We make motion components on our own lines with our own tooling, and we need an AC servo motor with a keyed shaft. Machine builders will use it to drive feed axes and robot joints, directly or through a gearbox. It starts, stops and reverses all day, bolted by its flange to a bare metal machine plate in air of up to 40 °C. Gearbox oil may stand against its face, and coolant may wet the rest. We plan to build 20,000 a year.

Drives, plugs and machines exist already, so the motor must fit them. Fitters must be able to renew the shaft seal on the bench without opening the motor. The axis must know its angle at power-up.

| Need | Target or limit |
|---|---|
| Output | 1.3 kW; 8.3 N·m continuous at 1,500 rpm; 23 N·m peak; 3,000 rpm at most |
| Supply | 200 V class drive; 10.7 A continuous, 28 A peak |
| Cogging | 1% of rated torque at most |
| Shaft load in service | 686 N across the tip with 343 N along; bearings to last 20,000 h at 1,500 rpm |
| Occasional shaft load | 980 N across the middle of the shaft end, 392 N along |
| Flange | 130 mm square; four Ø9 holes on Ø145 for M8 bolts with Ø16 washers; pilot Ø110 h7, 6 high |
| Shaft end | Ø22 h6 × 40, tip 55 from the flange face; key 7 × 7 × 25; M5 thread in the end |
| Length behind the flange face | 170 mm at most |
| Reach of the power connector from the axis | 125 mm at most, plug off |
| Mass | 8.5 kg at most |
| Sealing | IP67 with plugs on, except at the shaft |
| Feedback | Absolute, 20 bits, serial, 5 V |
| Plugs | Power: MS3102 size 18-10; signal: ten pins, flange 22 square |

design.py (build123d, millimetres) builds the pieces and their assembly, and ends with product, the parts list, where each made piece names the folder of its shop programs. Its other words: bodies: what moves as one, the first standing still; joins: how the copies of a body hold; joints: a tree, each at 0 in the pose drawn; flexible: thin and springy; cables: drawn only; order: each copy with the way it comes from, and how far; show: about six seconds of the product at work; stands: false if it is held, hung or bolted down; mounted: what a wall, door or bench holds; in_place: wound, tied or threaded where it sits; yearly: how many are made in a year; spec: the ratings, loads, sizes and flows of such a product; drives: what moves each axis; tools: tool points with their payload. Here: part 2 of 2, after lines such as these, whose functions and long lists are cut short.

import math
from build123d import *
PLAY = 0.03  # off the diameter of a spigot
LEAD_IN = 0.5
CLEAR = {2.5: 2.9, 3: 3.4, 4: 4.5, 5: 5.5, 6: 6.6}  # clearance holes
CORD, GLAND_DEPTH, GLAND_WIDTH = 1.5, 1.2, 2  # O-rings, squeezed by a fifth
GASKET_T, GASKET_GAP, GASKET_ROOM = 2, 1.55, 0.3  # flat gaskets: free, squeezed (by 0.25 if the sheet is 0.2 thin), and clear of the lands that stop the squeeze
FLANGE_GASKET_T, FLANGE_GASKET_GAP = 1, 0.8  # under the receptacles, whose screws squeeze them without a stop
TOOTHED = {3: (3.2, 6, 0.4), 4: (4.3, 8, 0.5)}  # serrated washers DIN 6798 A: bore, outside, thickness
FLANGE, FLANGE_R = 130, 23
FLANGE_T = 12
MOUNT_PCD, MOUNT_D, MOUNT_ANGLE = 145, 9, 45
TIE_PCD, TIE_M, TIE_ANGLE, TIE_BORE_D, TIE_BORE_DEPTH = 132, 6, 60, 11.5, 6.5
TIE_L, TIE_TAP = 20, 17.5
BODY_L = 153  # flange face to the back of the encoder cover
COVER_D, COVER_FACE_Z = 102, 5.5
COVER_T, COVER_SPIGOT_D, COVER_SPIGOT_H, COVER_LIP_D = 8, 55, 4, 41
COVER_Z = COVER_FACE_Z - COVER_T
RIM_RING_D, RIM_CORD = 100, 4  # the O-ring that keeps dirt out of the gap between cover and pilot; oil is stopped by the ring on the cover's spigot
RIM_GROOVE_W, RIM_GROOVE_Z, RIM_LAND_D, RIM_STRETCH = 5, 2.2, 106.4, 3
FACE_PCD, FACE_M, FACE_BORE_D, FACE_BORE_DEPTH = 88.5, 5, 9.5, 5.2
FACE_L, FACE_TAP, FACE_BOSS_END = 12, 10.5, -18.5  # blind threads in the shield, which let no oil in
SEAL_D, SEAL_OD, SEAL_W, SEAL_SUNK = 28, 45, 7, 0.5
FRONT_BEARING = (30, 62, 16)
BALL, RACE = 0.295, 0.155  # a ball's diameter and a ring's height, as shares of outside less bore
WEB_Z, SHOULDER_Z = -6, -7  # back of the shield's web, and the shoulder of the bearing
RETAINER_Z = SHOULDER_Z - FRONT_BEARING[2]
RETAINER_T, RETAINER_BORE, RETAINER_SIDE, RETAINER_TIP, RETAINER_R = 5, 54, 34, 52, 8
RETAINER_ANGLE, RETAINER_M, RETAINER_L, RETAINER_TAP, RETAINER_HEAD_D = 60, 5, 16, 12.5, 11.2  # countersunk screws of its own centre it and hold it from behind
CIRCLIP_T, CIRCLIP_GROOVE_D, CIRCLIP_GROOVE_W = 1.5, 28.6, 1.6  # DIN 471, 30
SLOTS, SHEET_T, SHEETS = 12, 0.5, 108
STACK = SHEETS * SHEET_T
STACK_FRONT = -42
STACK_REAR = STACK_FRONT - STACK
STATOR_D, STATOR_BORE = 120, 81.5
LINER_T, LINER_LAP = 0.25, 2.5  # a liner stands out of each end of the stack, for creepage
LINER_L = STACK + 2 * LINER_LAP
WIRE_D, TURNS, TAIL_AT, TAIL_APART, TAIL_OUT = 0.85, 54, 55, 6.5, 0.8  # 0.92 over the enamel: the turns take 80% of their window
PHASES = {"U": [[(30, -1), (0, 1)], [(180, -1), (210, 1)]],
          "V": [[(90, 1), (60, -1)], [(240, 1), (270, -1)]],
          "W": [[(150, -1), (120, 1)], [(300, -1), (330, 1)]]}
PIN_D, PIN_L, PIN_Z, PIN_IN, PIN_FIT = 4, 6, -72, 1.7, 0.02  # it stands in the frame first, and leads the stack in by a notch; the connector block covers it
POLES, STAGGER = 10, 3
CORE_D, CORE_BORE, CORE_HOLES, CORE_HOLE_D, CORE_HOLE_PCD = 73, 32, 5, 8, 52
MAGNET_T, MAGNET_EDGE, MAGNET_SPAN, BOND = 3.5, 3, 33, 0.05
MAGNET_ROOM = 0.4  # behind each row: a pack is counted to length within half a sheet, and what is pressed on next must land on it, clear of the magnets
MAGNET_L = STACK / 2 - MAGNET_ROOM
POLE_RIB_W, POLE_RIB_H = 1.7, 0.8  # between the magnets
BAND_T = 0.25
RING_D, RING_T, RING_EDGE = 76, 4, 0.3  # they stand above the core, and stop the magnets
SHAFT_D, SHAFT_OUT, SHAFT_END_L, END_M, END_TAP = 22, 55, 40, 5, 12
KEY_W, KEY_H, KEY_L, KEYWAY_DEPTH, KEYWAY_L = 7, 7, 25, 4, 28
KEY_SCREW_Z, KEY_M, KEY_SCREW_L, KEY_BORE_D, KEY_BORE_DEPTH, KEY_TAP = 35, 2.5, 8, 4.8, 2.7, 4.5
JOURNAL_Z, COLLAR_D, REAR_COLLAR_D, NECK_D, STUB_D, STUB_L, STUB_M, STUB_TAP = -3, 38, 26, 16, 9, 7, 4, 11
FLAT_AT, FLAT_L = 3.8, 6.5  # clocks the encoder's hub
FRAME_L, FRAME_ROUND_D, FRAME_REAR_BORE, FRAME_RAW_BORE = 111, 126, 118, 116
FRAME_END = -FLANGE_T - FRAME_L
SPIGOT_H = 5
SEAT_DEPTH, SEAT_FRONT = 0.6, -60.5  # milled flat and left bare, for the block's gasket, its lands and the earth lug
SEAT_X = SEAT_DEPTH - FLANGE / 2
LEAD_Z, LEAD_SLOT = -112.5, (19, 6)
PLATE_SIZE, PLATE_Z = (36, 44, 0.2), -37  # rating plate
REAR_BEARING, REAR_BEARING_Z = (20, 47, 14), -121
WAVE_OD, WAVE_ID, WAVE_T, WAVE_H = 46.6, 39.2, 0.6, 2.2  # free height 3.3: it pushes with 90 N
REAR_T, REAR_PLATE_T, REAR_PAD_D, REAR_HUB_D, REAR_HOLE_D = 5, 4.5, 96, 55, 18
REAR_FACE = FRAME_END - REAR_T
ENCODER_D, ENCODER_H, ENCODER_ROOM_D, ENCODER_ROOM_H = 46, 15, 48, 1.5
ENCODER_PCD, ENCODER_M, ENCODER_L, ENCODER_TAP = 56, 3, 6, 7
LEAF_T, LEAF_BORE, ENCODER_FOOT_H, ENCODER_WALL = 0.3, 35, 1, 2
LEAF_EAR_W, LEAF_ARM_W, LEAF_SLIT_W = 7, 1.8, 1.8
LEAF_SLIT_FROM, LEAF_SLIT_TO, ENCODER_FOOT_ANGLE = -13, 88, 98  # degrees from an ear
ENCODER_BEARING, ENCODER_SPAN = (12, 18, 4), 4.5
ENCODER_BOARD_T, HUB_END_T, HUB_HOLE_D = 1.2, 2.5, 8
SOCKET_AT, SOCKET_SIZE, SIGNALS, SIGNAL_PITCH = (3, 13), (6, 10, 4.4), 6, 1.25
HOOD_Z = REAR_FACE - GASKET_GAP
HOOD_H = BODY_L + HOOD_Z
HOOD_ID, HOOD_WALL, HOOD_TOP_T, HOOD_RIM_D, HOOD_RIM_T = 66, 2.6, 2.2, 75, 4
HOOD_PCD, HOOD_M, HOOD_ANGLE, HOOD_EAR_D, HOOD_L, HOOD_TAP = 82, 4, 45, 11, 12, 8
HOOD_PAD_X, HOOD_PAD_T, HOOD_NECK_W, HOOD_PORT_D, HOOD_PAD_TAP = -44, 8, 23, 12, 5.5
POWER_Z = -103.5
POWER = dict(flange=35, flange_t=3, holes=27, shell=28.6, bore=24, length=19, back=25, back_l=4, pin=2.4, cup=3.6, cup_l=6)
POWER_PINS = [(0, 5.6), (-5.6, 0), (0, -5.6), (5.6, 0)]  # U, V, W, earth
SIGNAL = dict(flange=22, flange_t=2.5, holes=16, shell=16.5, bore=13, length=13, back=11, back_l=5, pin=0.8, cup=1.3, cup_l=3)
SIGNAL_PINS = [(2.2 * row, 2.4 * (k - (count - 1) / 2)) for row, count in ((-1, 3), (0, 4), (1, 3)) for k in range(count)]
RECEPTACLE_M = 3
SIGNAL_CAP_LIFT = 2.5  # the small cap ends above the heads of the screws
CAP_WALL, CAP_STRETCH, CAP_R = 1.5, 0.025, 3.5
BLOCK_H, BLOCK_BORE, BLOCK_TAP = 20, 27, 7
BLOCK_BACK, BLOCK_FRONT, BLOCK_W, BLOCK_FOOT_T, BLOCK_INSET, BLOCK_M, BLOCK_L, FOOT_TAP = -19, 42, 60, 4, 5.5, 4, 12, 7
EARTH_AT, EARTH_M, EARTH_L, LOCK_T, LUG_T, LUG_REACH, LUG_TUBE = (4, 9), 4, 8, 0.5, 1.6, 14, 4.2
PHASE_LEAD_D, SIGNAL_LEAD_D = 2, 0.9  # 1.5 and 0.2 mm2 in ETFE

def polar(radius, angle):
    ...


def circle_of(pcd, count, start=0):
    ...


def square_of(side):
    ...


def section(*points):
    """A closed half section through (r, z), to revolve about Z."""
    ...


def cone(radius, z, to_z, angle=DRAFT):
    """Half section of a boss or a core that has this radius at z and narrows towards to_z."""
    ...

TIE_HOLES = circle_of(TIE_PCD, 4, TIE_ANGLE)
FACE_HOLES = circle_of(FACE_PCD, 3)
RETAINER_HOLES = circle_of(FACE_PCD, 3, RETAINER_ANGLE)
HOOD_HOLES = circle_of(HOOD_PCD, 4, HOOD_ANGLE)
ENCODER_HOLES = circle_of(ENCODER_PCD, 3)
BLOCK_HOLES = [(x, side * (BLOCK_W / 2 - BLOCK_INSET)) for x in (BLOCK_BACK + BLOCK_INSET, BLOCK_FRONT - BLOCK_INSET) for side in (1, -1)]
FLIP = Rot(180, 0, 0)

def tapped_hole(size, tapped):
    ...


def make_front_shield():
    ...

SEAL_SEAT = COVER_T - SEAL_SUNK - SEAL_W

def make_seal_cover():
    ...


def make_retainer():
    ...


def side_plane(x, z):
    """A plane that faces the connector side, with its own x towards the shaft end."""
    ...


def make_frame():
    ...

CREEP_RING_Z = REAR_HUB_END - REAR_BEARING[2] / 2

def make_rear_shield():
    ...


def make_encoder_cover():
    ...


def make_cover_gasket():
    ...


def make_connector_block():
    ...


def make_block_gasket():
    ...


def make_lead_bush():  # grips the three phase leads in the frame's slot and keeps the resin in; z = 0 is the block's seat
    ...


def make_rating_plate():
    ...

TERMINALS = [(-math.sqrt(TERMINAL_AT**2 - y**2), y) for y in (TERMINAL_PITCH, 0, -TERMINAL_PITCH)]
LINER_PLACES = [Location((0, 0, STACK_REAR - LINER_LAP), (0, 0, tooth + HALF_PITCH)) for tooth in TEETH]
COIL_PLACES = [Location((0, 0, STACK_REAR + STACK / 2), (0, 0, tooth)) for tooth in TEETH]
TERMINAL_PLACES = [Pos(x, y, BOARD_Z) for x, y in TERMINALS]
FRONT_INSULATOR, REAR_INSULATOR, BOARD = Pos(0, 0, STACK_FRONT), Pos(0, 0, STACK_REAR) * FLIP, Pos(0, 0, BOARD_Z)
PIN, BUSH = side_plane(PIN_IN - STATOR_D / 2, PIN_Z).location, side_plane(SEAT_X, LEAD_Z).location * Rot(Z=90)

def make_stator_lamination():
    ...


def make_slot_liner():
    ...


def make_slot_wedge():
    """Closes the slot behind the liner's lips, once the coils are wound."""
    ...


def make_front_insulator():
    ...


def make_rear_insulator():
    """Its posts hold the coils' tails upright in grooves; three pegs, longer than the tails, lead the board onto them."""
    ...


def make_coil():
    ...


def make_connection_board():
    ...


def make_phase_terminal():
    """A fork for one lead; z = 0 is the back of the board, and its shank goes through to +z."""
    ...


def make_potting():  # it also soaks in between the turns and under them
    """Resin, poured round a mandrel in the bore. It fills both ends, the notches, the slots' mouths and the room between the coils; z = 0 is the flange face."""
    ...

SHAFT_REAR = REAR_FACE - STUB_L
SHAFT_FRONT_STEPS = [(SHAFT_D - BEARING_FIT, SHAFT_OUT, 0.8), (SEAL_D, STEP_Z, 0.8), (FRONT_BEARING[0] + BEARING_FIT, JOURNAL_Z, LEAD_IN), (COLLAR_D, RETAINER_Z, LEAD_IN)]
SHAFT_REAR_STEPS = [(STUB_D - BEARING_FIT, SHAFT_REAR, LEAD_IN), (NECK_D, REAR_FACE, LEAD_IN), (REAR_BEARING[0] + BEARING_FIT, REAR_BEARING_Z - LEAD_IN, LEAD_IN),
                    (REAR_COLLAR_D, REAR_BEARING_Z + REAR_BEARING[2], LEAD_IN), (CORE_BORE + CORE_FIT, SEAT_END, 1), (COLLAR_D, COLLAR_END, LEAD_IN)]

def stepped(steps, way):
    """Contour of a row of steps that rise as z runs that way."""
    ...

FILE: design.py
def make_shaft():
    with BuildPart() as shaft:
        revolve(section((0, SHAFT_OUT), *stepped(SHAFT_FRONT_STEPS, -1), *stepped(SHAFT_REAR_STEPS, 1)[::-1], (0, SHAFT_REAR)), Axis.Z)
        with BuildSketch(Plane.XY.offset(SHOULDER_Z)):  # circlip groove
            Circle(COLLAR_D / 2)
            Circle(CIRCLIP_GROOVE_D / 2, mode=Mode.SUBTRACT)
        extrude(amount=CIRCLIP_GROOVE_W, mode=Mode.SUBTRACT)
        with BuildSketch(side_plane(KEYWAY_DEPTH - SHAFT_D / 2, SHAFT_OUT)):
            SlotOverall(2 * KEYWAY_L, KEY_W)
        extrude(amount=KEY_H, mode=Mode.SUBTRACT)
        with BuildSketch(side_plane(-FLAT_AT, SHAFT_REAR)):
            Rectangle(2 * FLAT_L, STUB_D)
        extrude(amount=STUB_D / 2, mode=Mode.SUBTRACT)
        with Locations(side_plane(KEYWAY_DEPTH - SHAFT_D / 2, KEY_SCREW_Z)):
            add(tapped_hole(KEY_M, KEY_TAP), mode=Mode.SUBTRACT)
        with Locations((0, 0, SHAFT_OUT)):
            add(tapped_hole(END_M, END_TAP), mode=Mode.SUBTRACT)
            CounterSinkHole(END_M / 2, END_M / 2 + 0.6, 2, counter_sink_angle=60)
        with Locations(Location((0, 0, SHAFT_REAR), (180, 0, 0))):
            add(tapped_hole(STUB_M, STUB_TAP), mode=Mode.SUBTRACT)
            CounterSinkHole(STUB_M / 2, STUB_M / 2 + 0.6, 2, counter_sink_angle=60)
    return shaft.part


def make_key():
    """Square at the shaft's end, round at the other; z = 0 lies on the keyway's floor and x = 0 is the round end."""
    with BuildPart() as key:
        with BuildSketch():
            with Locations((KEY_L, 0)):
                SlotOverall(2 * KEY_L, KEY_W)
            Rectangle(KEY_L, 2 * KEY_W, align=(Align.MIN, Align.CENTER), mode=Mode.INTERSECT)
        extrude(amount=KEY_H)
        chamfer(key.faces().filter_by(Plane.XY).edges(), 0.3)
        with Locations((KEY_SCREW_Z - SHAFT_OUT + KEYWAY_L, 0, KEY_H)):
            CounterBoreHole(CLEAR[KEY_M] / 2, KEY_BORE_D / 2, KEY_BORE_DEPTH)
    return key.part


def make_rotor_lamination():
    with BuildPart() as lamination:
        with BuildSketch():
            Circle(CORE_D / 2)
            with PolarLocations(CORE_D / 2, POLES, 180 / POLES):
                RectangleRounded(2 * POLE_RIB_H, POLE_RIB_W, 0.3)
            Circle(CORE_BORE / 2, mode=Mode.SUBTRACT)
            with PolarLocations(CORE_HOLE_PCD / 2, CORE_HOLES):
                Circle(CORE_HOLE_D / 2, mode=Mode.SUBTRACT)
        extrude(amount=SHEET_T)
    return lamination.part


def make_balance_ring():
    with BuildPart() as ring:
        with BuildSketch():
            Circle(RING_D / 2)
            Circle(CORE_BORE / 2, mode=Mode.SUBTRACT)
        extrude(amount=RING_T)
        chamfer(ring.edges().filter_by(GeomType.CIRCLE).group_by(SortBy.RADIUS)[0], LEAD_IN)
        chamfer(ring.edges().filter_by(GeomType.CIRCLE).group_by(SortBy.RADIUS)[-1], RING_EDGE)
    return ring.part


def make_magnet():  # thickest in the middle and a little thinner at its edges, for a smooth torque
    seat, edges = CORE_D / 2 + BOND, (-MAGNET_SPAN / 2, MAGNET_SPAN / 2)
    with BuildPart() as magnet:
        with BuildSketch():
            with BuildLine():
                ThreePointArc(polar(seat, edges[0]), (seat, 0), polar(seat, edges[1]))
                ThreePointArc(polar(seat + MAGNET_EDGE, edges[0]), (CORE_D / 2 + MAGNET_T, 0), polar(seat + MAGNET_EDGE, edges[1]))
                for angle in edges:
                    Line(polar(seat, angle), polar(seat + MAGNET_EDGE, angle))
            make_face()
        extrude(amount=MAGNET_L, dir=(0, 0, 1))
    return magnet.part


def make_magnet_band():
    with BuildPart() as band:
        with BuildSketch():
            Circle(CORE_D / 2 + MAGNET_T + BAND_T)
            Circle(CORE_D / 2 + MAGNET_T, mode=Mode.SUBTRACT)
        extrude(amount=STACK)
    return band.part


# ---------------------------------------------------------------- bearings, rings and seals
def bearing_ring(bore, outside, width, seat, shoulder):
    """Half section of a ring from its seat to its shoulder (radii), with the balls' groove."""
    with BuildSketch(Plane.XZ) as half:
        with Locations(((seat + shoulder) / 2, width / 2)):
            Rectangle(abs(shoulder - seat), width)
        chamfer([v for v in half.vertices() if abs(v.X - seat) < 0.01], LEAD_IN)
        with Locations(((bore + outside) / 4, width / 2)):
            Circle(BALL * (outside - bore) / 2 + 0.02, mode=Mode.SUBTRACT)
    return half.sketch


def make_inner_ring(bore, outside, width):
    with BuildPart() as ring:
        revolve(bearing_ring(bore, outside, width, bore / 2, bore / 2 + RACE * (outside - bore)), Axis.Z)
    return ring.part


def make_outer_ring(bore, outside, width):
    """With its two seals, which lie a little under the faces."""
    lip, shoulder = bore / 2 + RACE * (outside - bore) + 0.1, outside / 2 - RACE * (outside - bore)
    with BuildPart() as ring:
        revolve(bearing_ring(bore, outside, width, outside / 2, shoulder), Axis.Z)
        for z in (0.3, width - 1.3):
            revolve(section((lip, z), (shoulder, z), (shoulder, z + 1), (lip, z + 1)), Axis.Z)
    return ring.part


def make_balls(bore, outside, width, count):
    """In their cage."""
    pitch = (bore + outside) / 4
    with BuildPart() as balls:
        with BuildSketch(Plane.XZ):
            with Locations((pitch, width / 2)):
                Rectangle(3, 1.2)
        revolve(axis=Axis.Z)
        with Locations([(x, y, width / 2) for x, y in circle_of(2 * pitch, count, 10)]):
            Sphere(BALL * (outside - bore) / 2)
    return balls.part


def make_circlip():
    inner, lug, width, gap = CIRCLIP_GROOVE_D / 2, 5, 3.5, 4.2
    with BuildPart() as ring:
        with BuildSketch():
            with Locations((0, 0.2 * width)):
                Circle(inner + 0.8 * width)
            Rectangle(gap + 8, inner + lug, align=(Align.CENTER, Align.MAX))
            Circle(inner + lug, mode=Mode.INTERSECT)
            Circle(inner, mode=Mode.SUBTRACT)
            Rectangle(gap, inner + 2 * lug, align=(Align.CENTER, Align.MAX), mode=Mode.SUBTRACT)
            with Locations(polar(inner + 3, -76), polar(inner + 3, -104)):
                Circle(1, mode=Mode.SUBTRACT)  # for the pliers
        extrude(amount=CIRCLIP_T)
    return ring.part


def make_wave_washer():
    wave = (WAVE_H - WAVE_T) / 2
    rims = [Edge.make_spline([(*polar(d / 2, a), wave + wave * math.cos(math.radians(3 * a))) for a in range(0, 360, 10)], periodic=True) for d in (WAVE_ID, WAVE_OD)]
    with BuildPart() as washer:
        extrude(Face.make_surface_from_curves(*rims), amount=WAVE_T, dir=(0, 0, 1))
    return washer.part


def make_shaft_seal():
    """Its open side, with the garter spring, looks out towards the gearbox's oil."""
    r, out, w = SEAL_D / 2, SEAL_OD / 2, SEAL_W
    with BuildPart() as seal:
        revolve(section((r + 1.5, 0), (out - 0.5, 0), (out, 0.7), (out, w - 0.5), (out - 0.3, w), (out - 2, w), (out - 2.3, 2), (r + 2.6, 2), (r + 2.6, w - 1.6),
                        (r + 3.8, w - 1.2), (r + 3.6, w - 0.3), (r + 1.2, w - 0.3), (r, w - 2), (r + 1.4, 2)), Axis.Z)
        with BuildSketch(Plane.XZ):
            with Locations((r + 3, w - 2.4)):
                Circle(0.8)
        revolve(axis=Axis.Z)
        with BuildSketch(Plane.XY.offset(1)):  # webs that keep the spring in
            with PolarLocations(out - 2.5, 6, 8):
                Rectangle(2, 2.5)
        extrude(amount=w - 2)
    return seal.part


def make_o_ring(bore, cord=CORD):
    with BuildPart() as ring:
        Torus((bore + cord) / 2, cord / 2)
    return ring.part


# ---------------------------------------------------------------- screws and pins
def shank(size, length):
    tip = min(0.6, 0.12 * size)
    return section((0, 0), (size / 2, 0), (size / 2, tip - length), (size / 2 - tip, -length), (0, -length))


def make_cap_screw(size, length):
    head, key = {2.5: (4.5, 2), 4: (7, 3), 5: (8.5, 4), 6: (10, 5)}[size]
    with BuildPart() as screw:
        Cylinder(head / 2, size, align=(Align.CENTER, Align.CENTER, Align.MIN))
        chamfer(screw.edges().group_by(Axis.Z)[-1], size / 10)
        revolve(shank(size, length), Axis.Z)
        with BuildSketch(Plane.XY.offset(size)):
            RegularPolygon(key / 2, 6, major_radius=False)
        extrude(amount=-0.55 * size, mode=Mode.SUBTRACT)
    return screw.part


def make_countersunk_screw(size, length, head, key):
    with BuildPart() as screw:
        revolve(section((0, 0), (head / 2, 0), (0, -head / 2)), Axis.Z)
        revolve(shank(size, length), Axis.Z)
        with BuildSketch():
            RegularPolygon(key / 2, 6, major_radius=False)
        extrude(amount=-0.45 * size, mode=Mode.SUBTRACT)
    return screw.part


def make_pan_screw(size, length):
    head, high = {3: (5.6, 2.4), 4: (8, 3.1)}[size]
    with BuildPart() as screw:
        Cylinder(head / 2, high, align=(Align.CENTER, Align.CENTER, Align.MIN))
        fillet(screw.edges().group_by(Axis.Z)[-1], high / 2)
        revolve(shank(size, length), Axis.Z)
        with BuildSketch(Plane.XY.offset(high)):
            Rectangle(size, size / 5)
            Rectangle(size / 5, size)
        extrude(amount=-0.55 * high, mode=Mode.SUBTRACT)
    return screw.part


def make_washer(bore, outside, thickness):
    with BuildPart() as washer:
        with BuildSketch():
            Circle(outside / 2)
            Circle(bore / 2, mode=Mode.SUBTRACT)
        extrude(amount=thickness)
    return washer.part


def make_serrated_washer(size):
    bore, outside, thickness = TOOTHED[size]
    with BuildPart() as washer:
        add(make_washer(bore, outside, thickness))
        with PolarLocations(outside / 2, 10):
            Box((outside - bore) / 2, thickness, 2 * thickness, mode=Mode.SUBTRACT)
    return washer.part


def make_stator_pin():
    with BuildPart() as pin:
        Cylinder(PIN_D / 2, PIN_L, align=(Align.CENTER, Align.CENTER, Align.MIN))
        chamfer(pin.edges().filter_by(GeomType.CIRCLE), PIN_D / 10)
    return pin.part


# ---------------------------------------------------------------- encoder; z = 0 is its seat and it stands to -z
HUB_END_Z = -STUB_L - HUB_END_T
ENCODER_FLOOR, ENCODER_TOP = -LEAF_T - ENCODER_FOOT_H, -ENCODER_H - ENCODER_BOARD_T
DISC_Z = HUB_END_Z - 1.5
PLUG_GRIP = 0.06
PLUG_SIZE = (7, SOCKET_SIZE[1] - 1.6, SOCKET_SIZE[2] - 1.6)
PLUG_AT = (SOCKET_AT[0] + SOCKET_SIZE[0] / 2 - 1.5 - PLUG_SIZE[0] / 2, SOCKET_AT[1], ENCODER_TOP - SOCKET_SIZE[2] / 2)


def make_encoder_spring():
    """A ring over the shield's recess. Slits free three curved arms, which give along and across the shaft; each runs from an ear on the shield to a riveted foot of the housing."""
    slit_r = ENCODER_D / 2 - LEAF_ARM_W - LEAF_SLIT_W / 2
    with BuildSketch() as slit:
        with BuildLine(mode=Mode.PRIVATE) as middle:
            CenterArc((0, 0), slit_r, 0, LEAF_SLIT_TO - LEAF_SLIT_FROM)
        SlotArc(middle.edge(), LEAF_SLIT_W)
        SlotCenterPoint((ENCODER_D / 2, 0), (slit_r, 0), LEAF_SLIT_W)
    with BuildPart() as spring:
        with BuildSketch() as leaf:
            Circle(ENCODER_D / 2)
            with PolarLocations((ENCODER_PCD - LEAF_EAR_W) / 2, len(ENCODER_HOLES)):
                SlotCenterToCenter(LEAF_EAR_W, LEAF_EAR_W)
            roots = [v for v in leaf.vertices() if math.hypot(v.X, v.Y) < ENCODER_D / 2 + 0.01 and math.degrees(math.atan2(v.Y, v.X)) % 120 < LEAF_SLIT_TO]
            fillet(roots, LEAF_ARM_W)
            Circle(LEAF_BORE / 2, mode=Mode.SUBTRACT)
            with PolarLocations(0, len(ENCODER_HOLES), LEAF_SLIT_FROM):
                add(slit.sketch, mode=Mode.SUBTRACT)
            with Locations(ENCODER_HOLES):
                Circle(CLEAR[ENCODER_M] / 2, mode=Mode.SUBTRACT)
        extrude(amount=-LEAF_T)
    return spring.part


def make_encoder_housing():
    r, seat, floor = ENCODER_D / 2, ENCODER_BEARING[1] / 2, ENCODER_FLOOR - ENCODER_WALL
    seat_end = ENCODER_FLOOR - ENCODER_BEARING[2] - ENCODER_SPAN
    with BuildPart() as housing:
        revolve(section((seat, ENCODER_FLOOR), (r, ENCODER_FLOOR), (r, -ENCODER_H), (r - ENCODER_WALL, -ENCODER_H), (r - ENCODER_WALL, floor),
                        (seat + ENCODER_WALL, floor), (seat + ENCODER_WALL, seat_end), (seat, seat_end)), Axis.Z)
        with BuildSketch(Plane.XY.offset(ENCODER_FLOOR)):
            with PolarLocations((ENCODER_D + LEAF_BORE) / 4, len(ENCODER_HOLES), ENCODER_FOOT_ANGLE):
                Circle(2)
        extrude(amount=ENCODER_FOOT_H)
        with Locations((r - 7, 0, floor)):  # the lamp, under the disc
            Box(6, 6, floor - DISC_Z - 1, align=(Align.CENTER, Align.CENTER, Align.MAX))
    return housing.part


def make_encoder_bearing():
    bore, outside, width = ENCODER_BEARING
    return make_washer(bore + PLAY, outside, width)


def make_encoder_disc():
    """The hub with its code disc; the head of the screw is sunk into it."""
    hub, disc, hole, end = ENCODER_BEARING[0] / 2, ENCODER_D / 2 - 4, CLEAR[STUB_M] / 2, DISC_Z - 1
    with BuildPart() as wheel:
        revolve(section((STUB_D / 2 + 0.3, -0.5), (hub, -0.5), (hub, DISC_Z), (disc, DISC_Z), (disc, end), (HUB_HOLE_D / 2, end), (HUB_HOLE_D / 2, HUB_END_Z),
                        (hole, HUB_END_Z), (hole, -STUB_L), (STUB_D / 2, -STUB_L), (STUB_D / 2, -0.8)), Axis.Z)
        with Locations((-FLAT_AT - PLAY, 0, -STUB_L)):  # bears on the stub's flat
            Box(1, STUB_D - 3, STUB_L - 2, align=(Align.MAX, Align.CENTER, Align.MIN))
    return wheel.part


def make_encoder_board():
    with BuildPart() as board:
        with BuildSketch(Plane.XY.offset(-ENCODER_H)):
            Circle(ENCODER_D / 2)
            Circle(HUB_HOLE_D / 2, mode=Mode.SUBTRACT)
        extrude(amount=-ENCODER_BOARD_T)
        with Locations((ENCODER_D / 2 - 7, 0, -ENCODER_H)):  # the light sensor, over the disc
            Box(6, 6, 2, align=(Align.CENTER, Align.CENTER, Align.MIN))
    return board.part


def make_encoder_bung():
    """Shuts the board's hole over the hub screw, so that no wire can reach what turns."""
    r, grip, end = HUB_HOLE_D / 2, 0.15, 0.4 - ENCODER_H
    with BuildPart() as bung:
        revolve(section((0, ENCODER_TOP - 0.8), (r + 1.2, ENCODER_TOP - 0.8), (r + 1.5, ENCODER_TOP), (r + grip, ENCODER_TOP), (r + grip, -ENCODER_H), (r - 0.3, end), (0, end)), Axis.Z)
    return bung.part


def make_encoder_chip():
    with BuildPart() as chip:
        Box(8, 8, 1.4, align=(Align.CENTER, Align.CENTER, Align.MAX))
    return chip.part


def make_encoder_plug(less=0):
    """Six ways, keyed by a rib."""
    with BuildPart() as plug:
        Box(PLUG_SIZE[0], PLUG_SIZE[1] - less, PLUG_SIZE[2] - less)
        with Locations((0, 2, -PLUG_SIZE[2] / 2)):
            Box(PLUG_SIZE[0], 1.2, 0.8)
    return plug.part


def make_encoder_socket():
    with BuildPart() as socket:
        with Locations((*SOCKET_AT, ENCODER_TOP)):
            Box(*SOCKET_SIZE, align=(Align.CENTER, Align.CENTER, Align.MAX))
        with Locations(PLUG_AT):
            add(make_encoder_plug(PLUG_GRIP), mode=Mode.SUBTRACT)
    return socket.part


# ---------------------------------------------------------------- receptacles; z = 0 is the back of the flange
def receptacle_flange(size):
    with BuildSketch() as flange:
        RectangleRounded(size["flange"], size["flange"], (size["flange"] - size["holes"]) / 2)
        with Locations(square_of(size["holes"])):
            Circle(CLEAR[RECEPTACLE_M] / 2, mode=Mode.SUBTRACT)
    return flange.sketch


def make_receptacle_shell(size):
    tip, r, bore, back = size["flange_t"] + size["length"], size["shell"] / 2, size["bore"] / 2, size["back"] / 2
    with BuildPart() as shell:
        extrude(receptacle_flange(size), amount=size["flange_t"], dir=(0, 0, 1))
        revolve(section((0, -size["back_l"]), (back, -size["back_l"]), (back, 0), (r, 0), (r, tip - 1), (r - 1, tip), (bore, tip), (bore, tip / 3), (0, tip / 3)), Axis.Z)
        with Locations((bore, 0, tip / 3)):  # key for the plug
            Box(2, bore / 4, tip / 2, align=(Align.CENTER, Align.CENTER, Align.MIN))
        Hole(back - 1.2)
    return shell.part


def make_receptacle_insert(size, pins):
    with BuildPart() as insert:
        with BuildSketch(Plane.XY.offset(-size["back_l"])):
            Circle(size["back"] / 2 - 1.2)
            with Locations(pins):
                Circle(size["pin"] / 2, mode=Mode.SUBTRACT)
        extrude(amount=size["back_l"] + (size["flange_t"] + size["length"]) / 3)
    return insert.part


def make_contact(size):
    """A pin with a collar on the insert's face and a solder cup behind it."""
    r, cup, tip, back = size["pin"] / 2, size["cup"] / 2, size["flange_t"] + size["length"] - 2, -size["back_l"]
    end, face = back - size["cup_l"], (size["flange_t"] + size["length"]) / 3
    with BuildPart() as contact:
        revolve(section((0, tip), (r / 2, tip), (r, tip - r), (r, face + 0.5), (cup, face + 0.5), (cup, face), (r, face), (r, back),
                        (cup, back), (cup, end), (0.75 * cup, end), (0.75 * cup, back - 1), (0, back - 1)), Axis.Z)
    return contact.part


def make_receptacle_gasket(size):
    with BuildPart() as gasket:
        extrude(receptacle_flange(size), amount=FLANGE_GASKET_T, dir=(0, 0, 1))
        Hole(size["back"] / 2 + 0.3)
    return gasket.part


def make_cap(size, lift=0):
    """A soft cap that stretches over the shell and ends that far above its flange; z = 0 is its mouth."""
    bore, depth = round(size["shell"] * (1 - CAP_STRETCH), 1) / 2, size["length"] - lift
    with BuildPart() as cap:
        revolve(cone(bore + CAP_WALL + 0.1, 0, depth + CAP_WALL, 0.5), Axis.Z)
        fillet(cap.edges().group_by(Axis.Z)[-1], CAP_R)
        with BuildPart(mode=Mode.SUBTRACT) as room:
            Cylinder(bore, depth, align=(Align.CENTER, Align.CENTER, Align.MIN))
            fillet(room.edges().group_by(Axis.Z)[-1], CAP_R - CAP_WALL)
    return cap.part


def make_earth_lug():
    with BuildPart() as lug:
        with BuildSketch():
            Circle(4)
            Rectangle(LUG_REACH / 2 + 1, LUG_TUBE, align=(Align.MIN, Align.CENTER))
        extrude(amount=LUG_T)
        Hole(EARTH_M / 2 + 0.15)
        barrel = Plane.YZ.offset(LUG_REACH).shift_origin((LUG_REACH, 0, LUG_TUBE / 2))
        with BuildSketch(barrel):
            Circle(LUG_TUBE / 2 - 0.05)
        extrude(amount=-LUG_REACH / 2)
        with BuildSketch(barrel):
            Circle(1.3)
        extrude(amount=1.5 - LUG_REACH / 2, mode=Mode.SUBTRACT)
    return lug.part


# ---------------------------------------------------------------- places
MOTOR = Location((0, 0, FLANGE / 2), (90, 0, 0))
SHAFT_TURN = -4
ROTOR = MOTOR * Rot(Z=SHAFT_TURN)
PAD = MOTOR * side_plane(SEAT_X, POWER_Z).location
BLOCK = PAD * Pos(0, 0, GASKET_GAP)
POWER_SEAT = BLOCK * Pos(0, 0, BLOCK_H + FLANGE_GASKET_GAP)
SIGNAL_SEAT = MOTOR * side_plane(HOOD_PAD_X - FLANGE_GASKET_GAP, HOOD_Z - HOOD_H / 2).location
ENCODER = MOTOR * Pos(0, 0, REAR_FACE)
LUG = PAD * Pos(*EARTH_AT)
SQUEEZE = (GASKET_T - GASKET_GAP) / 2
FLANGE_GASKET = Pos(0, 0, -(FLANGE_GASKET_T + FLANGE_GASKET_GAP) / 2)


def at(z, x=0, y=0, turn=0):
    return MOTOR * Location((x, y, z), (0, 0, turn))


if __name__ == "__main__":
    stator_lamination, rotor_lamination = make_stator_lamination(), make_rotor_lamination()
    liner, wedge, coil, magnet, balance_ring = make_slot_liner(), make_slot_wedge(), make_coil(), make_magnet(), make_balance_ring()
    frame_screw, face_screw = make_cap_screw(TIE_M, TIE_L), make_cap_screw(FACE_M, FACE_L)
    cover_screw, block_screw = make_cap_screw(HOOD_M, HOOD_L), make_cap_screw(BLOCK_M, BLOCK_L)
    short_screw, long_screw = make_pan_screw(RECEPTACLE_M, 8), make_pan_screw(RECEPTACLE_M, 10)
    retainer_screw, encoder_screw = make_countersunk_screw(RETAINER_M, RETAINER_L, RETAINER_HEAD_D, 3), make_pan_screw(ENCODER_M, ENCODER_L)
    block_washer, receptacle_washer, encoder_bearing = make_serrated_washer(BLOCK_M), make_serrated_washer(RECEPTACLE_M), make_encoder_bearing()
    power_contact, signal_contact, chip, terminal = make_contact(POWER), make_contact(SIGNAL), make_encoder_chip(), make_phase_terminal()
    assembly = Compound(children=[
        at(-FLANGE_T) * make_frame(),  # Frame-1
        at(0) * make_front_shield(),  # Front shield-1
        at(COVER_Z) * make_seal_cover(),  # Seal cover-1
        at(COVER_Z + SEAL_SEAT) * make_shaft_seal(),  # Shaft seal-1
        at(COVER_Z + RIM_GROOVE_Z + RIM_GROOVE_W / 2) * make_o_ring(RIM_RING_D, RIM_CORD),  # Seal cover O-ring-1
        at(COVER_Z - COVER_SPIGOT_H / 2) * make_o_ring(COVER_SPIGOT_D - 2 * CORD),  # Spigot O-ring-1
        at(-FLANGE_T - SPIGOT_H / 2) * make_o_ring(STATOR_D - 2 * CORD),  # Front O-ring-1
        at(RETAINER_Z - RETAINER_T, turn=RETAINER_ANGLE) * make_retainer(),  # Bearing retainer-1
        *[at(RETAINER_Z - RETAINER_T, x, y) * FLIP * retainer_screw for x, y in RETAINER_HOLES],  # Retainer screw
        *[at(COVER_FACE_Z - FACE_BORE_DEPTH, x, y) * face_screw for x, y in FACE_HOLES],  # Face screw
        *[at(-TIE_BORE_DEPTH, x, y) * frame_screw for x, y in TIE_HOLES],  # Frame screw
        at(RETAINER_Z) * make_outer_ring(*FRONT_BEARING),  # Front bearing outer ring-1
        at(RETAINER_Z) * make_inner_ring(*FRONT_BEARING),  # Front bearing inner ring-1
        at(RETAINER_Z) * make_balls(*FRONT_BEARING, 9),  # Front bearing balls-1
        at(SHOULDER_Z) * make_circlip(),  # Circlip-1
        ROTOR * make_shaft(),  # Shaft-1
        ROTOR * side_plane(KEYWAY_DEPTH - SHAFT_D / 2, SHAFT_OUT - KEYWAY_L).location * make_key(),  # Key-1
        ROTOR * side_plane(KEYWAY_DEPTH - SHAFT_D / 2 - KEY_H + KEY_BORE_DEPTH, KEY_SCREW_Z).location * make_cap_screw(KEY_M, KEY_SCREW_L),  # Key screw-1
        *[at(z) * balance_ring for z in (STACK_FRONT, STACK_REAR - RING_T)],  # Balance ring
        *[at(STACK_FRONT - (k + 1) * SHEET_T, turn=STAGGER * (k < SHEETS / 2)) * rotor_lamination for k in range(SHEETS)],  # Rotor lamination

        *[at(STACK_REAR + MAGNET_ROOM + row * STACK / 2, turn=k * 360 / POLES + row * STAGGER) * magnet for row in (0, 1) for k in range(POLES)],  # Magnet
        at(STACK_REAR) * make_magnet_band(),  # Magnet band-1
        *[at(STACK_REAR + k * SHEET_T) * stator_lamination for k in range(SHEETS)],  # Stator lamination
        *[MOTOR * place * liner for place in LINER_PLACES],  # Slot liner
        *[MOTOR * place * wedge for place in LINER_PLACES],  # Slot wedge
        MOTOR * FRONT_INSULATOR * make_front_insulator(),  # Front insulator-1
        MOTOR * REAR_INSULATOR * make_rear_insulator(),  # Rear insulator-1
        *[MOTOR * place * coil for place in COIL_PLACES],  # Coil
        MOTOR * BOARD * make_connection_board(),  # Connection board-1
        *[MOTOR * place * terminal for place in TERMINAL_PLACES],  # Phase terminal
        MOTOR * make_potting(),  # Potting-1
        MOTOR * PIN * make_stator_pin(),  # Stator pin-1
        at(REAR_BEARING_Z) * make_outer_ring(*REAR_BEARING),  # Rear bearing outer ring-1
        at(REAR_BEARING_Z) * make_inner_ring(*REAR_BEARING),  # Rear bearing inner ring-1
        at(REAR_BEARING_Z) * make_balls(*REAR_BEARING, 8),  # Rear bearing balls-1
        at(REAR_BEARING_Z - WAVE_H) * make_wave_washer(),  # Wave washer-1
        at(FRAME_END) * make_rear_shield(),  # Rear shield-1
        at(FRAME_END + CREEP_RING_Z) * make_o_ring(REAR_BEARING[1]),  # Creep O-ring-1
        at(FRAME_END + SPIGOT_H / 2) * make_o_ring(FRAME_REAR_BORE - 2 * CORD),  # Rear O-ring-1
        *[at(FRAME_END - REAR_PLATE_T, x, y) * FLIP * frame_screw for x, y in TIE_HOLES],  # Frame screw
        ENCODER * make_encoder_spring(),  # Encoder spring-1
        ENCODER * make_encoder_housing(),  # Encoder housing-1
        *[ENCODER * Pos(0, 0, ENCODER_FLOOR - ENCODER_BEARING[2] - span) * encoder_bearing for span in (0, ENCODER_SPAN)],  # Encoder bearing
        ENCODER * Rot(Z=SHAFT_TURN) * make_encoder_disc(),  # Encoder disc-1
        ENCODER * make_encoder_board(),  # Encoder board-1
        *[ENCODER * Pos(*polar(14, angle), ENCODER_TOP) * chip for angle in (-20, -90, -160)],  # Encoder chip
        ENCODER * make_encoder_socket(),  # Encoder socket-1
        ENCODER * Pos(*PLUG_AT) * make_encoder_plug(),  # Encoder plug-1
        ENCODER * Pos(0, 0, HUB_END_Z) * FLIP * cover_screw,  # Encoder hub screw-1
        ENCODER * make_encoder_bung(),  # Encoder bung-1
        *[ENCODER * Pos(x, y, -LEAF_T) * FLIP * encoder_screw for x, y in ENCODER_HOLES],  # Encoder screw
        at(HOOD_Z - SQUEEZE) * make_cover_gasket(),  # Cover gasket-1
        at(HOOD_Z) * make_encoder_cover(),  # Encoder cover-1
        *[at(HOOD_Z - HOOD_RIM_T, x, y) * FLIP * cover_screw for x, y in HOOD_HOLES],  # Cover screw
        SIGNAL_SEAT * FLANGE_GASKET * make_receptacle_gasket(SIGNAL),  # Signal receptacle gasket-1
        SIGNAL_SEAT * make_receptacle_shell(SIGNAL),  # Signal receptacle shell-1
        SIGNAL_SEAT * make_receptacle_insert(SIGNAL, SIGNAL_PINS),  # Signal receptacle insert-1
        *[SIGNAL_SEAT * Pos(x, y) * signal_contact for x, y in SIGNAL_PINS],  # Signal contact
        *[SIGNAL_SEAT * Pos(x, y, SIGNAL["flange_t"]) * short_screw for x, y in square_of(SIGNAL["holes"])],  # Signal receptacle screw
        SIGNAL_SEAT * Pos(0, 0, SIGNAL["flange_t"] + SIGNAL_CAP_LIFT) * make_cap(SIGNAL, SIGNAL_CAP_LIFT),  # Signal cap-1
        LUG * make_earth_lug(),  # Earth lug-1
        LUG * Pos(0, 0, LUG_T) * make_washer(EARTH_M + 0.3, 9, LOCK_T),  # Earth lock washer-1
        LUG * Pos(0, 0, LUG_T + LOCK_T) * make_pan_screw(EARTH_M, EARTH_L),  # Earth screw-1
        MOTOR * BUSH * make_lead_bush(),  # Lead bush-1
        PAD * Pos(0, 0, -SQUEEZE) * make_block_gasket(),  # Block gasket-1
        BLOCK * make_connector_block(),  # Connector block-1
        *[BLOCK * Pos(x, y, BLOCK_FOOT_T) * block_washer for x, y in BLOCK_HOLES],  # Block washer
        *[BLOCK * Pos(x, y, BLOCK_FOOT_T + TOOTHED[BLOCK_M][2]) * block_screw for x, y in BLOCK_HOLES],  # Block screw
        POWER_SEAT * FLANGE_GASKET * make_receptacle_gasket(POWER),  # Power receptacle gasket-1
        POWER_SEAT * make_receptacle_shell(POWER),  # Power receptacle shell-1
        POWER_SEAT * make_receptacle_insert(POWER, POWER_PINS),  # Power receptacle insert-1
        *[POWER_SEAT * Pos(x, y) * power_contact for x, y in POWER_PINS],  # Power contact
        *[POWER_SEAT * Pos(x, y, POWER["flange_t"]) * receptacle_washer for x, y in square_of(POWER["holes"])],  # Power receptacle washer
        *[POWER_SEAT * Pos(x, y, POWER["flange_t"] + TOOTHED[RECEPTACLE_M][2]) * long_screw for x, y in square_of(POWER["holes"])],  # Power receptacle screw
        POWER_SEAT * Pos(0, 0, POWER["flange_t"]) * make_cap(POWER),  # Power cap-1
        PAD * Pos(PLATE_Z - POWER_Z, 0, SEAT_DEPTH) * make_rating_plate(),  # Rating plate-1
    ])


# ---------------------------------------------------------------- product
def copies(piece, count, first=1):
    return [f"{piece}-{k}" for k in range(first, first + count)]


def point(place, *local):
    return [round(v, 2) for v in (place * Pos(*local)).position]


def lead(diameter, colour, *stations):
    """A wire through (place, point, direction)."""
    through = [["stator", point(place, *spot), [round(b - a, 2) for a, b in zip(point(place, 0, 0, 0), point(place, *way))]] for place, spot, way in stations]
    return {"d": diameter, "finish": f"{colour} plastic", "through": through}


def put(names, way=None, travel=0):
    names = [names] if isinstance(names, str) else names
    return {"put": names, "from": way, "travel": travel} if way else {"put": names}


def stacked(sheets, way):
    return [put(sheets[0]), *[put(sheet, way, 5) for sheet in sheets[1:]]]


def screw(standard, size, length, finish="blackened steel"):
    return {"bought": f"{standard} M{size}x{length}", "finish": finish}


FRONT, REAR, SIDE = [0, -1, 0], [0, 1, 0], [-1, 0, 0]
KEY_SIDE = list(Vector(SIDE).rotate(Axis.Y, -SHAFT_TURN))
STATOR_SHEETS, ROTOR_SHEETS = copies("Stator lamination", SHEETS), copies("Rotor lamination", SHEETS)
LINERS, COILS, MAGNETS = copies("Slot liner", SLOTS), copies("Coil", SLOTS), copies("Magnet", 2 * POLES)
WEDGES, PHASE_TERMINALS, INSULATORS = copies("Slot wedge", SLOTS), copies("Phase terminal", len(PHASES)), ["Front insulator-1", "Rear insulator-1"]
FRONT_PACK, REAR_PACK = ROTOR_SHEETS[:SHEETS // 2], ROTOR_SHEETS[SHEETS // 2:]
FRONT_RINGS = ["Front bearing outer ring-1", "Front bearing inner ring-1", "Front bearing balls-1"]
REAR_RINGS = ["Rear bearing outer ring-1", "Rear bearing inner ring-1", "Rear bearing balls-1"]
ENCODER_PARTS = ["Encoder spring-1", "Encoder housing-1", *copies("Encoder bearing", 2), "Encoder disc-1", "Encoder board-1", "Encoder socket-1", *copies("Encoder chip", 3)]
POWER_PARTS = ["Power receptacle shell-1", "Power receptacle insert-1", *copies("Power contact", len(POWER_PINS))]
SIGNAL_PARTS = ["Signal receptacle shell-1", "Signal receptacle insert-1", *copies("Signal contact", len(SIGNAL_PINS))]
BEARING_6206 = "ball bearing 6206-2RS, 30 x 62 x 16, 19.5 kN dynamic, 11.3 kN static"
BEARING_6204 = "ball bearing 6204-2RS, 20 x 47 x 14, 12.8 kN dynamic, 6.6 kN static"
ENCODER_UNIT = "optical absolute encoder 46 mm with its own bearings and leaf spring, blind hollow shaft 9, 20 bit, multi-turn, serial, 5 V 0.15 A"
POWER_UNIT = "connector receptacle MS3102E18-10P, 4 pins, 500 V 23 A, conductive black finish"
SIGNAL_UNIT = "connector receptacle, square flange 22, 10 pins, 60 V 3 A"
PAINT = "#16181a paint"
POWER_CUP, SIGNAL_CUP = -POWER["back_l"] - POWER["cup_l"], -SIGNAL["back_l"] - SIGNAL["cup_l"]
SIGNAL_WAYS = [0, 3, 1, 8, 6, 9]  # the contacts that the six encoder wires go to
# The earth lead's loop lets the block lie aside while the lug is screwed down; the signal leads' loop lets the cover lift off the plug
EARTH_LOOP = [(25, 9, 0), (32, 2, 270), (25, -5, 180), (17, -5, 180)]  # x, y and heading, under the block's porch
SIGNAL_LOOP, SIGNAL_LOOP_Z = [(-11.5, 4, 270), (-2.5, -5, 0), (6.5, -14, 270), (-2.5, -23, 180), (-20, -13, 125)], -19  # on the closed back of the encoder


def phase_lead(colour, terminal, pin):
    """From its terminal on the board straight out through the resin and the bush, and on in two like bends to its solder cup."""
    out, bush = Vector(-1, 0, 0), Vector(SEAT_X, terminal[1], LEAD_Z)
    cup = (MOTOR.inverse() * POWER_SEAT * Pos(*pin, POWER_CUP)).position
    chord = (cup - bush).normalized()
    return lead(PHASE_LEAD_D, colour, (MOTOR, (*terminal, LEAD_Z), out), (MOTOR, bush, out), (MOTOR, (bush + cup) / 2, chord * 2 * chord.dot(out) - out), (MOTOR, cup, out))


def signal_lead(colour, aside, pin):
    """One of six that run side by side from the plug to the receptacle."""
    loop = [(ENCODER, Vector(x, y, SIGNAL_LOOP_Z) + Vector(polar(aside, heading - 90)), (*polar(1, heading), 0)) for x, y, heading in SIGNAL_LOOP]
    return lead(SIGNAL_LEAD_D, colour, (ENCODER, (PLUG_AT[0] - PLUG_SIZE[0] / 2, PLUG_AT[1] + aside, PLUG_AT[2]), (-1, 0, 0)), *loop,
                (SIGNAL_SEAT, (*pin, SIGNAL_CUP), (0, 0, 1)))


product = {
    "name": "AC servo motor, 130 mm flange, 1.3 kW",
    "yearly": 20000,
    "pieces": {
        "Frame": {"folder": "frame", "material": "aluminium 6063-T6", "finish": PAINT},
        "Front shield": {"folder": "front_shield", "material": "aluminium A380", "finish": "polished aluminium"},
        "Seal cover": {"folder": "seal_cover", "material": "aluminium A380", "finish": "aluminium"},
        "Bearing retainer": {"folder": "bearing_retainer", "material": "structural steel S355", "finish": "zinc steel"},
        "Rear shield": {"folder": "rear_shield", "material": "aluminium A380", "finish": PAINT},
        "Encoder cover": {"folder": "encoder_cover", "material": "aluminium A380", "finish": PAINT},
        "Connector block": {"folder": "connector_block", "material": "aluminium A380", "finish": PAINT},
        "Shaft": {"folder": "shaft", "material": "steel C45", "finish": "bright steel"},
        "Balance ring": {"folder": "balance_ring", "material": "brass C360", "finish": "brass"},
        "Rotor lamination": {"folder": "rotor_lamination", "material": "electrical steel M400-50A", "finish": "steel"},
        "Stator lamination": {"folder": "stator_lamination", "material": "electrical steel M400-50A", "finish": "steel"},
        "Slot liner": {"folder": "slot_liner", "material": "PET", "finish": "#efe8d2 plastic"},
        "Front insulator": {"folder": "front_insulator", "material": "PPS-GF40", "finish": "black plastic"},
        "Rear insulator": {"folder": "rear_insulator", "material": "PPS-GF40", "finish": "black plastic"},
        "Connection board": {"folder": "connection_board", "material": "FR4", "finish": "green"},
        "Cover gasket": {"folder": "cover_gasket", "material": "rubber NBR", "finish": "black rubber"},
        "Block gasket": {"folder": "block_gasket", "material": "rubber NBR", "finish": "black rubber"},
        "Lead bush": {"folder": "lead_bush", "material": "silicone", "finish": "black rubber"},
        "Power cap": {"folder": "power_cap", "material": "TPE", "finish": "#2c3636 plastic"},
        "Signal cap": {"folder": "signal_cap", "material": "TPE", "finish": "#2c3636 plastic"},
        "Rating plate": {"folder": "rating_plate", "material": "PET", "finish": "#c8c8c8 plastic"},
        "Coil": {"bought": f"enamelled copper winding wire {WIRE_D} mm, class H, {TURNS} turns", "material": "copper", "finish": "copper", "grams": 44},
        "Slot wedge": {"bought": f"formed slot wedge, aramid paper {LINER_T} x 10 x {LINER_L:g}, class H", "material": "aramid", "finish": "#efe8d2 plastic", "grams": 0.15},
        "Potting": {"bought": "two-part epoxy potting resin, filled, 1 W/mK, class H", "material": "epoxy", "finish": "#3a3430 plastic", "grams": 220},
        "Phase terminal": {"bought": "forked solder terminal for 1.5 mm2, 30 A, hole 2", "material": "brass, tinned", "finish": "tin", "grams": 0.2},
        "Magnet": {"bought": f"neodymium arc magnet N38UH, 22.5 x {MAGNET_L:g} x 3.5", "material": "neodymium", "finish": "nickel", "grams": 14.5},
        "Magnet band": {"bought": "aramid cord in epoxy resin", "material": "aramid", "finish": "#d9b93a plastic", "grams": 5},
        "Front bearing outer ring": {"bought": BEARING_6206, "material": "bearing steel", "finish": "ground steel", "grams": 98},
        "Front bearing inner ring": {"bought": BEARING_6206, "material": "bearing steel", "finish": "ground steel", "grams": 62},
        "Front bearing balls": {"bought": BEARING_6206, "material": "bearing steel", "finish": "chrome", "grams": 40},
        "Rear bearing outer ring": {"bought": BEARING_6204, "material": "bearing steel", "finish": "ground steel", "grams": 55},
        "Rear bearing inner ring": {"bought": BEARING_6204, "material": "bearing steel", "finish": "ground steel", "grams": 31},
        "Rear bearing balls": {"bought": BEARING_6204, "material": "bearing steel", "finish": "chrome", "grams": 20},
        "Circlip": {"bought": "shaft circlip DIN 471 30 x 1.5, groove 28.6 x 1.6", "material": "spring steel", "finish": "blackened spring steel", "grams": 3.2, "flexible": True},
        "Wave washer": {"bought": "wave spring washer for bearing 6204, 46.6 x 39.2 x 0.6, 90 N", "material": "spring steel", "finish": "bright steel", "grams": 2.3, "flexible": True},
        "Shaft seal": {"bought": "rotary shaft seal 28 x 45 x 7, type A, FKM", "material": "rubber FKM", "finish": "#6b3a38 rubber", "grams": 14},
        "Seal cover O-ring": {"bought": f"O-ring {RIM_RING_D - RIM_STRETCH} x {RIM_CORD}, NBR 70, stretched to {RIM_RING_D}", "material": "rubber NBR", "finish": "black rubber", "grams": 4.8},
        "Spigot O-ring": {"bought": f"ORING {COVER_SPIGOT_D - 2 * CORD:g}x{CORD}"},
        "Creep O-ring": {"bought": f"ORING {REAR_BEARING[1]}x{CORD}"},
        "Front O-ring": {"bought": f"ORING {STATOR_D - 2 * CORD:g}x{CORD}"},
        "Rear O-ring": {"bought": f"ORING {FRAME_REAR_BORE - 2 * CORD:g}x{CORD}"},
        "Key": {"bought": "parallel key JIS B 1301 7 x 7 x 25, one end round, with a screw hole, steel C45", "material": "steel C45", "finish": "steel", "grams": 9.3},
        "Stator pin": {"bought": f"ISO2338 {PIN_D}x{PIN_L}"},
        "Encoder spring": {"bought": ENCODER_UNIT, "material": "stainless spring steel 301", "finish": "bright steel", "grams": 1.5},
        "Encoder housing": {"bought": ENCODER_UNIT, "material": "PPS", "finish": "black plastic", "grams": 12},
        "Encoder bearing": {"bought": ENCODER_UNIT, "material": "bearing steel", "finish": "ground steel", "grams": 3},
        "Encoder disc": {"bought": ENCODER_UNIT, "material": "aluminium and glass", "finish": "aluminium", "grams": 6},
        "Encoder board": {"bought": ENCODER_UNIT, "material": "FR4", "finish": "green plastic", "grams": 5},
        "Encoder chip": {"bought": ENCODER_UNIT, "material": "epoxy", "finish": "black plastic", "grams": 0.2},
        "Encoder socket": {"bought": ENCODER_UNIT, "material": "PA6", "finish": "white plastic", "grams": 0.3},
        "Encoder bung": {"bought": f"blanking plug for a hole of {HUB_HOLE_D}, silicone", "material": "silicone", "finish": "black rubber", "grams": 0.2},
        "Encoder plug": {"bought": "crimp plug, 6 ways, pitch 1.25, keyed", "material": "PA6", "finish": "white plastic", "grams": 0.2},
        "Power receptacle shell": {"bought": POWER_UNIT, "material": "aluminium", "finish": "blackened aluminium", "grams": 19},
        "Power receptacle insert": {"bought": POWER_UNIT, "material": "bakelite", "finish": "black plastic", "grams": 6},
        "Power contact": {"bought": POWER_UNIT, "material": "brass", "finish": "silver", "grams": 1.3},
        "Power receptacle gasket": {"bought": "flange gasket for MS3102 shell 18, NBR", "material": "rubber NBR", "finish": "black rubber", "grams": 0.8},
        "Signal receptacle shell": {"bought": SIGNAL_UNIT, "material": "zinc", "finish": "nickel", "grams": 15},
        "Signal receptacle insert": {"bought": SIGNAL_UNIT, "material": "PBT", "finish": "black plastic", "grams": 1},
        "Signal contact": {"bought": SIGNAL_UNIT, "material": "brass", "finish": "gold", "grams": 0.1},
        "Signal receptacle gasket": {"bought": "flange gasket for a square flange 22, NBR", "material": "rubber NBR", "finish": "black rubber", "grams": 0.4},
        "Earth lug": {"bought": "bare ring terminal 2.5 mm2, M4", "material": "copper, tinned", "finish": "tin", "grams": 1.2},
        "Block washer": {"bought": f"serrated lock washer DIN 6798 A for M{BLOCK_M}", "material": "spring steel", "finish": "zinc steel", "grams": 0.12},
        "Power receptacle washer": {"bought": f"serrated lock washer DIN 6798 A for M{RECEPTACLE_M}", "material": "spring steel", "finish": "zinc steel", "grams": 0.05},
        "Earth lock washer": {"bought": f"DIN137 M{EARTH_M}", "finish": "zinc steel"},
        "Key screw": screw("ISO4762", KEY_M, KEY_SCREW_L, "steel"),
        "Frame screw": screw("ISO4762", TIE_M, TIE_L),
        "Retainer screw": screw("ISO10642", RETAINER_M, RETAINER_L),
        "Face screw": screw("ISO4762", FACE_M, FACE_L),
        "Cover screw": screw("ISO4762", HOOD_M, HOOD_L),
        "Block screw": screw("ISO4762", BLOCK_M, BLOCK_L),
        "Encoder hub screw": screw("ISO4762", STUB_M, HOOD_L),
        "Encoder screw": screw("ISO7045", ENCODER_M, ENCODER_L, "zinc steel"),
        "Signal receptacle screw": screw("ISO7045", RECEPTACLE_M, 8, "zinc steel"),
        "Power receptacle screw": screw("ISO7045", RECEPTACLE_M, 10, "zinc steel"),
        "Earth screw": screw("ISO7045", EARTH_M, EARTH_L, "zinc steel"),
    },
    "bodies": {
        "stator": ["Frame-1"],
        "rotor": ["Shaft-1", "Key-1", "Key screw-1", "Circlip-1", *FRONT_RINGS[1:], *REAR_RINGS[1:], *copies("Balance ring", 2), *ROTOR_SHEETS, *MAGNETS, "Magnet band-1",
                  "Encoder disc-1", "Encoder hub screw-1"],
    },
    "joins": [
        *[[sheet, "Frame-1", "press"] for sheet in STATOR_SHEETS],  # the frame is shrunk on
        *[[a, b, "weld"] for a, b in zip(STATOR_SHEETS, STATOR_SHEETS[1:])],  # laser seams along the notches
        *[[part, "Potting-1", "glue"] for part in ["Frame-1", *LINERS, *WEDGES, *INSULATORS, *COILS, "Connection board-1"]],  # the resin bonds all that it is poured round
        *[[part, "Connection board-1", "solder"] for part in COILS + PHASE_TERMINALS],
        *[[a, b, "glue"] for pack in (FRONT_PACK, REAR_PACK) for a, b in zip(pack, pack[1:])],  # bonded into two packs as they leave the die
        *[[part, "Shaft-1", "press"] for part in [*ROTOR_SHEETS, *copies("Balance ring", 2), FRONT_RINGS[1], REAR_RINGS[1]]],
        *[[magnet, (REAR_PACK if k < POLES else FRONT_PACK)[0], "glue"] for k, magnet in enumerate(MAGNETS)],
        *[["Magnet band-1", magnet, "glue"] for magnet in MAGNETS],
        ["Stator pin-1", "Frame-1", "press"],
        # thread lock, which is no structural glue and lets go under a key; all other screws but the earth's take it too
        *[[turning, "Shaft-1", "glue"] for turning in ("Encoder hub screw-1", "Key screw-1")],
        *[[held, "Front shield-1", "glue"] for held in copies("Retainer screw", 3)],
        ["Lead bush-1", "Frame-1", "press"],
        ["Shaft seal-1", "Seal cover-1", "press"],
        ["Encoder bung-1", "Encoder board-1", "press"],
        ["Encoder plug-1", "Encoder socket-1", "press"],  # a plug with a friction lock
        ["Power cap-1", "Power receptacle shell-1", "press"],
        ["Signal cap-1", "Signal receptacle shell-1", "press"],
        ["Rating plate-1", "Frame-1", "glue"],
    ],
    "joints": [{"name": "shaft", "type": "hinge", "on": "stator", "moves": "rotor", "at": point(MOTOR, 0, 0, 0), "axis": FRONT}],
    # 2 coils of 54 turns a branch: 0.88 N m an ampere with warm magnets, and the peak within 28 A; 173 V between lines at 3000 rpm, cold.
    "drives": [{"joint": "shaft", "by": ["Coil-1", "Magnet-1"], "rated": 8.3, "peak": 23, "speed": 18000, "brake": False}],
    "tools": [{"on": "Shaft-1", "at": point(MOTOR, 0, 0, SHAFT_OUT), "payload_kg": 70}],
    # Rails, all from a servo drive in its own cabinet, which also holds the stop circuit and the overload protection:
    #   motor    three phases, 200 V PWM, 10.7 A rated, 28 A peak: power pins A, B, C, 1.5 mm2 leads, terminals, connection board, twelve coils in star
    #   earth    power pin D, 1.5 mm2 lead, ring lug under its own screw on the frame's bare seat; the block stands on that seat with bare lands,
    #            and serrated washers bond block and receptacle shell through their screws
    #   encoder  5 V 0.15 A and 0 V, a serial data pair, a 3.6 V battery pair: signal receptacle, six wires, keyed plug, encoder board
    "cables": [
        *[phase_lead(colour, terminal, pin) for colour, terminal, pin in zip(("red", "white", "blue"), TERMINALS, POWER_PINS)],
        lead(PHASE_LEAD_D, "green", (LUG, (LUG_REACH, 0, LUG_TUBE / 2), (1, 0, 0)),
             *[(PAD, (x, y, LUG_TUBE / 2), (*polar(1, heading), 0)) for x, y, heading in EARTH_LOOP], (POWER_SEAT, (*POWER_PINS[3], POWER_CUP), (0, 0, 1))),
        *[signal_lead(colour, (k - (SIGNALS - 1) / 2) * SIGNAL_PITCH, SIGNAL_PINS[way])
          for k, (colour, way) in enumerate(zip(("red", "black", "blue", "white", "orange", "yellow"), SIGNAL_WAYS))],
    ],
    "order": [
        {"group": "connection board", "steps": [put("Connection board-1"), put(PHASE_TERMINALS, REAR, 10)]},
        {"group": "wound stator", "steps": [
            *stacked(STATOR_SHEETS, FRONT),
            put(LINERS, FRONT, 65),
            put("Front insulator-1", FRONT, 10),
            put("Rear insulator-1", REAR, 10),
            {"put": COILS, "in_place": "wound"},
            put(WEDGES, FRONT, 75),
            put("@connection board", REAR, 10)]},
        {"group": "power connector", "steps": [  # the four leads are soldered to the cups first
            put("Connector block-1"),
            put("Power receptacle gasket-1", SIDE, 10),
            put(POWER_PARTS, SIDE, 20),
            put(copies("Power receptacle washer", 4), SIDE, 30),
            put(copies("Power receptacle screw", 4), SIDE, 35)]},
        {"group": "encoder cover", "steps": [  # the receptacle comes with its six leads; their plug goes in through the port
            put("Encoder cover-1"),
            put("Signal receptacle gasket-1", SIDE, 10),
            put(SIGNAL_PARTS, SIDE, 20),
            put(copies("Signal receptacle screw", 4), SIDE, 30)]},
        {"group": "seal cover", "steps": [put("Seal cover-1"), put("Shaft seal-1", FRONT, 15), put("Spigot O-ring-1", REAR, 10)]},
        {"group": "front shield", "steps": [
            put("Front shield-1"),
            put(FRONT_RINGS, REAR, 25),
            put("Bearing retainer-1", REAR, 10),
            put(copies("Retainer screw", 3), REAR, 20),
            put("Front O-ring-1", REAR, 20)]},
        {"group": "rear shield", "steps": [put("Rear shield-1"), put("Rear O-ring-1", FRONT, 20), put("Wave washer-1", FRONT, 25), put("Creep O-ring-1", FRONT, 15)]},
        {"group": "front pack", "steps": stacked(FRONT_PACK, REAR)},
        {"group": "rear pack", "steps": stacked(REAR_PACK, REAR)},
        {"group": "rotor", "steps": [
            put("Shaft-1"),
            put("Balance ring-1", REAR, 110),
            put("@front pack", REAR, 100),
            put(MAGNETS[POLES:], REAR, 100),  # not yet magnetised, between the ribs and up to the ring
            put("@rear pack", REAR, 80),  # pins in its holes turn it by the stagger
            put(MAGNETS[:POLES], REAR, 80),
            put("Balance ring-2", REAR, 50),
            {"put": ["Magnet band-1"], "in_place": "wound"},  # then the rotor is magnetised, and balanced by drilling its rings
            put(REAR_RINGS, REAR, 40),
            put("@front shield", FRONT, 90),  # pressed on by the bearing's inner ring
            put("Circlip-1", FRONT, 70),
            put("@seal cover", FRONT, 70),
            put(copies("Face screw", 3), FRONT, 25),
            put("Seal cover O-ring-1", FRONT, 60)]},  # pushed in last, over the cover's lip
        put("Frame-1"),
        put("Stator pin-1", SIDE, 15),
        put("@wound stator", FRONT, 110),
        put("Lead bush-1", SIDE, 10),
        put("Block gasket-1", SIDE, 10),
        put("Earth lug-1", SIDE, 10),
        put("Earth lock washer-1", SIDE, 10),
        put("Earth screw-1", SIDE, 15),
        put("@power connector", SIDE, 15),  # its phase leads are drawn in through the bush, and cut and soldered in their forks from the open rear
        put(copies("Block washer", 4), SIDE, 30),
        put(copies("Block screw", 4), SIDE, 30),
        {"put": ["Potting-1"], "in_place": "poured"},
        put("@rear shield", REAR, 30),
        put(copies("Frame screw", 4, 5), REAR, 30),
        put("@rotor", FRONT, 140),
        put(copies("Frame screw", 4), FRONT, 35),
        put(ENCODER_PARTS, REAR, 20),
        put("Encoder hub screw-1", REAR, 25),
        put(copies("Encoder screw", 3), REAR, 25),
        put("Encoder bung-1", REAR, 10),
        put("Cover gasket-1", REAR, 25),
        put("Encoder plug-1", SIDE, 30),  # then a current in two phases locks the rotor, and that angle is stored in the encoder as its zero
        put("@encoder cover", REAR, 25),
        put(copies("Cover screw", 4), REAR, 35),
        put("Key-1", KEY_SIDE, 15),
        put("Key screw-1", KEY_SIDE, 15),
        put("Rating plate-1", SIDE, 10),
        put(["Power cap-1", "Signal cap-1"], SIDE, 70),
    ],
    "show": [
        {"move": {"shaft": 90}, "seconds": 0.8},
        {"move": {"shaft": 270}, "seconds": 1},
        {"move": {"shaft": -180}, "seconds": 1.4},
        {"move": {"shaft": 1440}, "seconds": 3, "steady": True},
    ],
    "stands": False,
    "mounted": ["Front shield-1"],
    "spec": {
        "grams": 7100,
        "size": [None, BODY_L + SHAFT_OUT, FLANGE],
        "mates": [["Front shield-1", f"PCD {MOUNT_PCD}"]],
        "volts": 200, "watts": 1300, "ip": 67,  # watts at the shaft; IP67 with both plugs on, but for the shaft's passage
        "loads": [{"on": "Shaft-1", "newtons": 980, "way": [0, 0, -1], "at": point(MOTOR, 0, 0, SHAFT_OUT - SHAFT_END_L / 2)},
                  {"on": "Shaft-1", "newtons": 392, "way": REAR, "at": point(MOTOR, 0, 0, SHAFT_OUT)},
                  {"joint": "shaft", "newton_metres": 23}],
    },
}
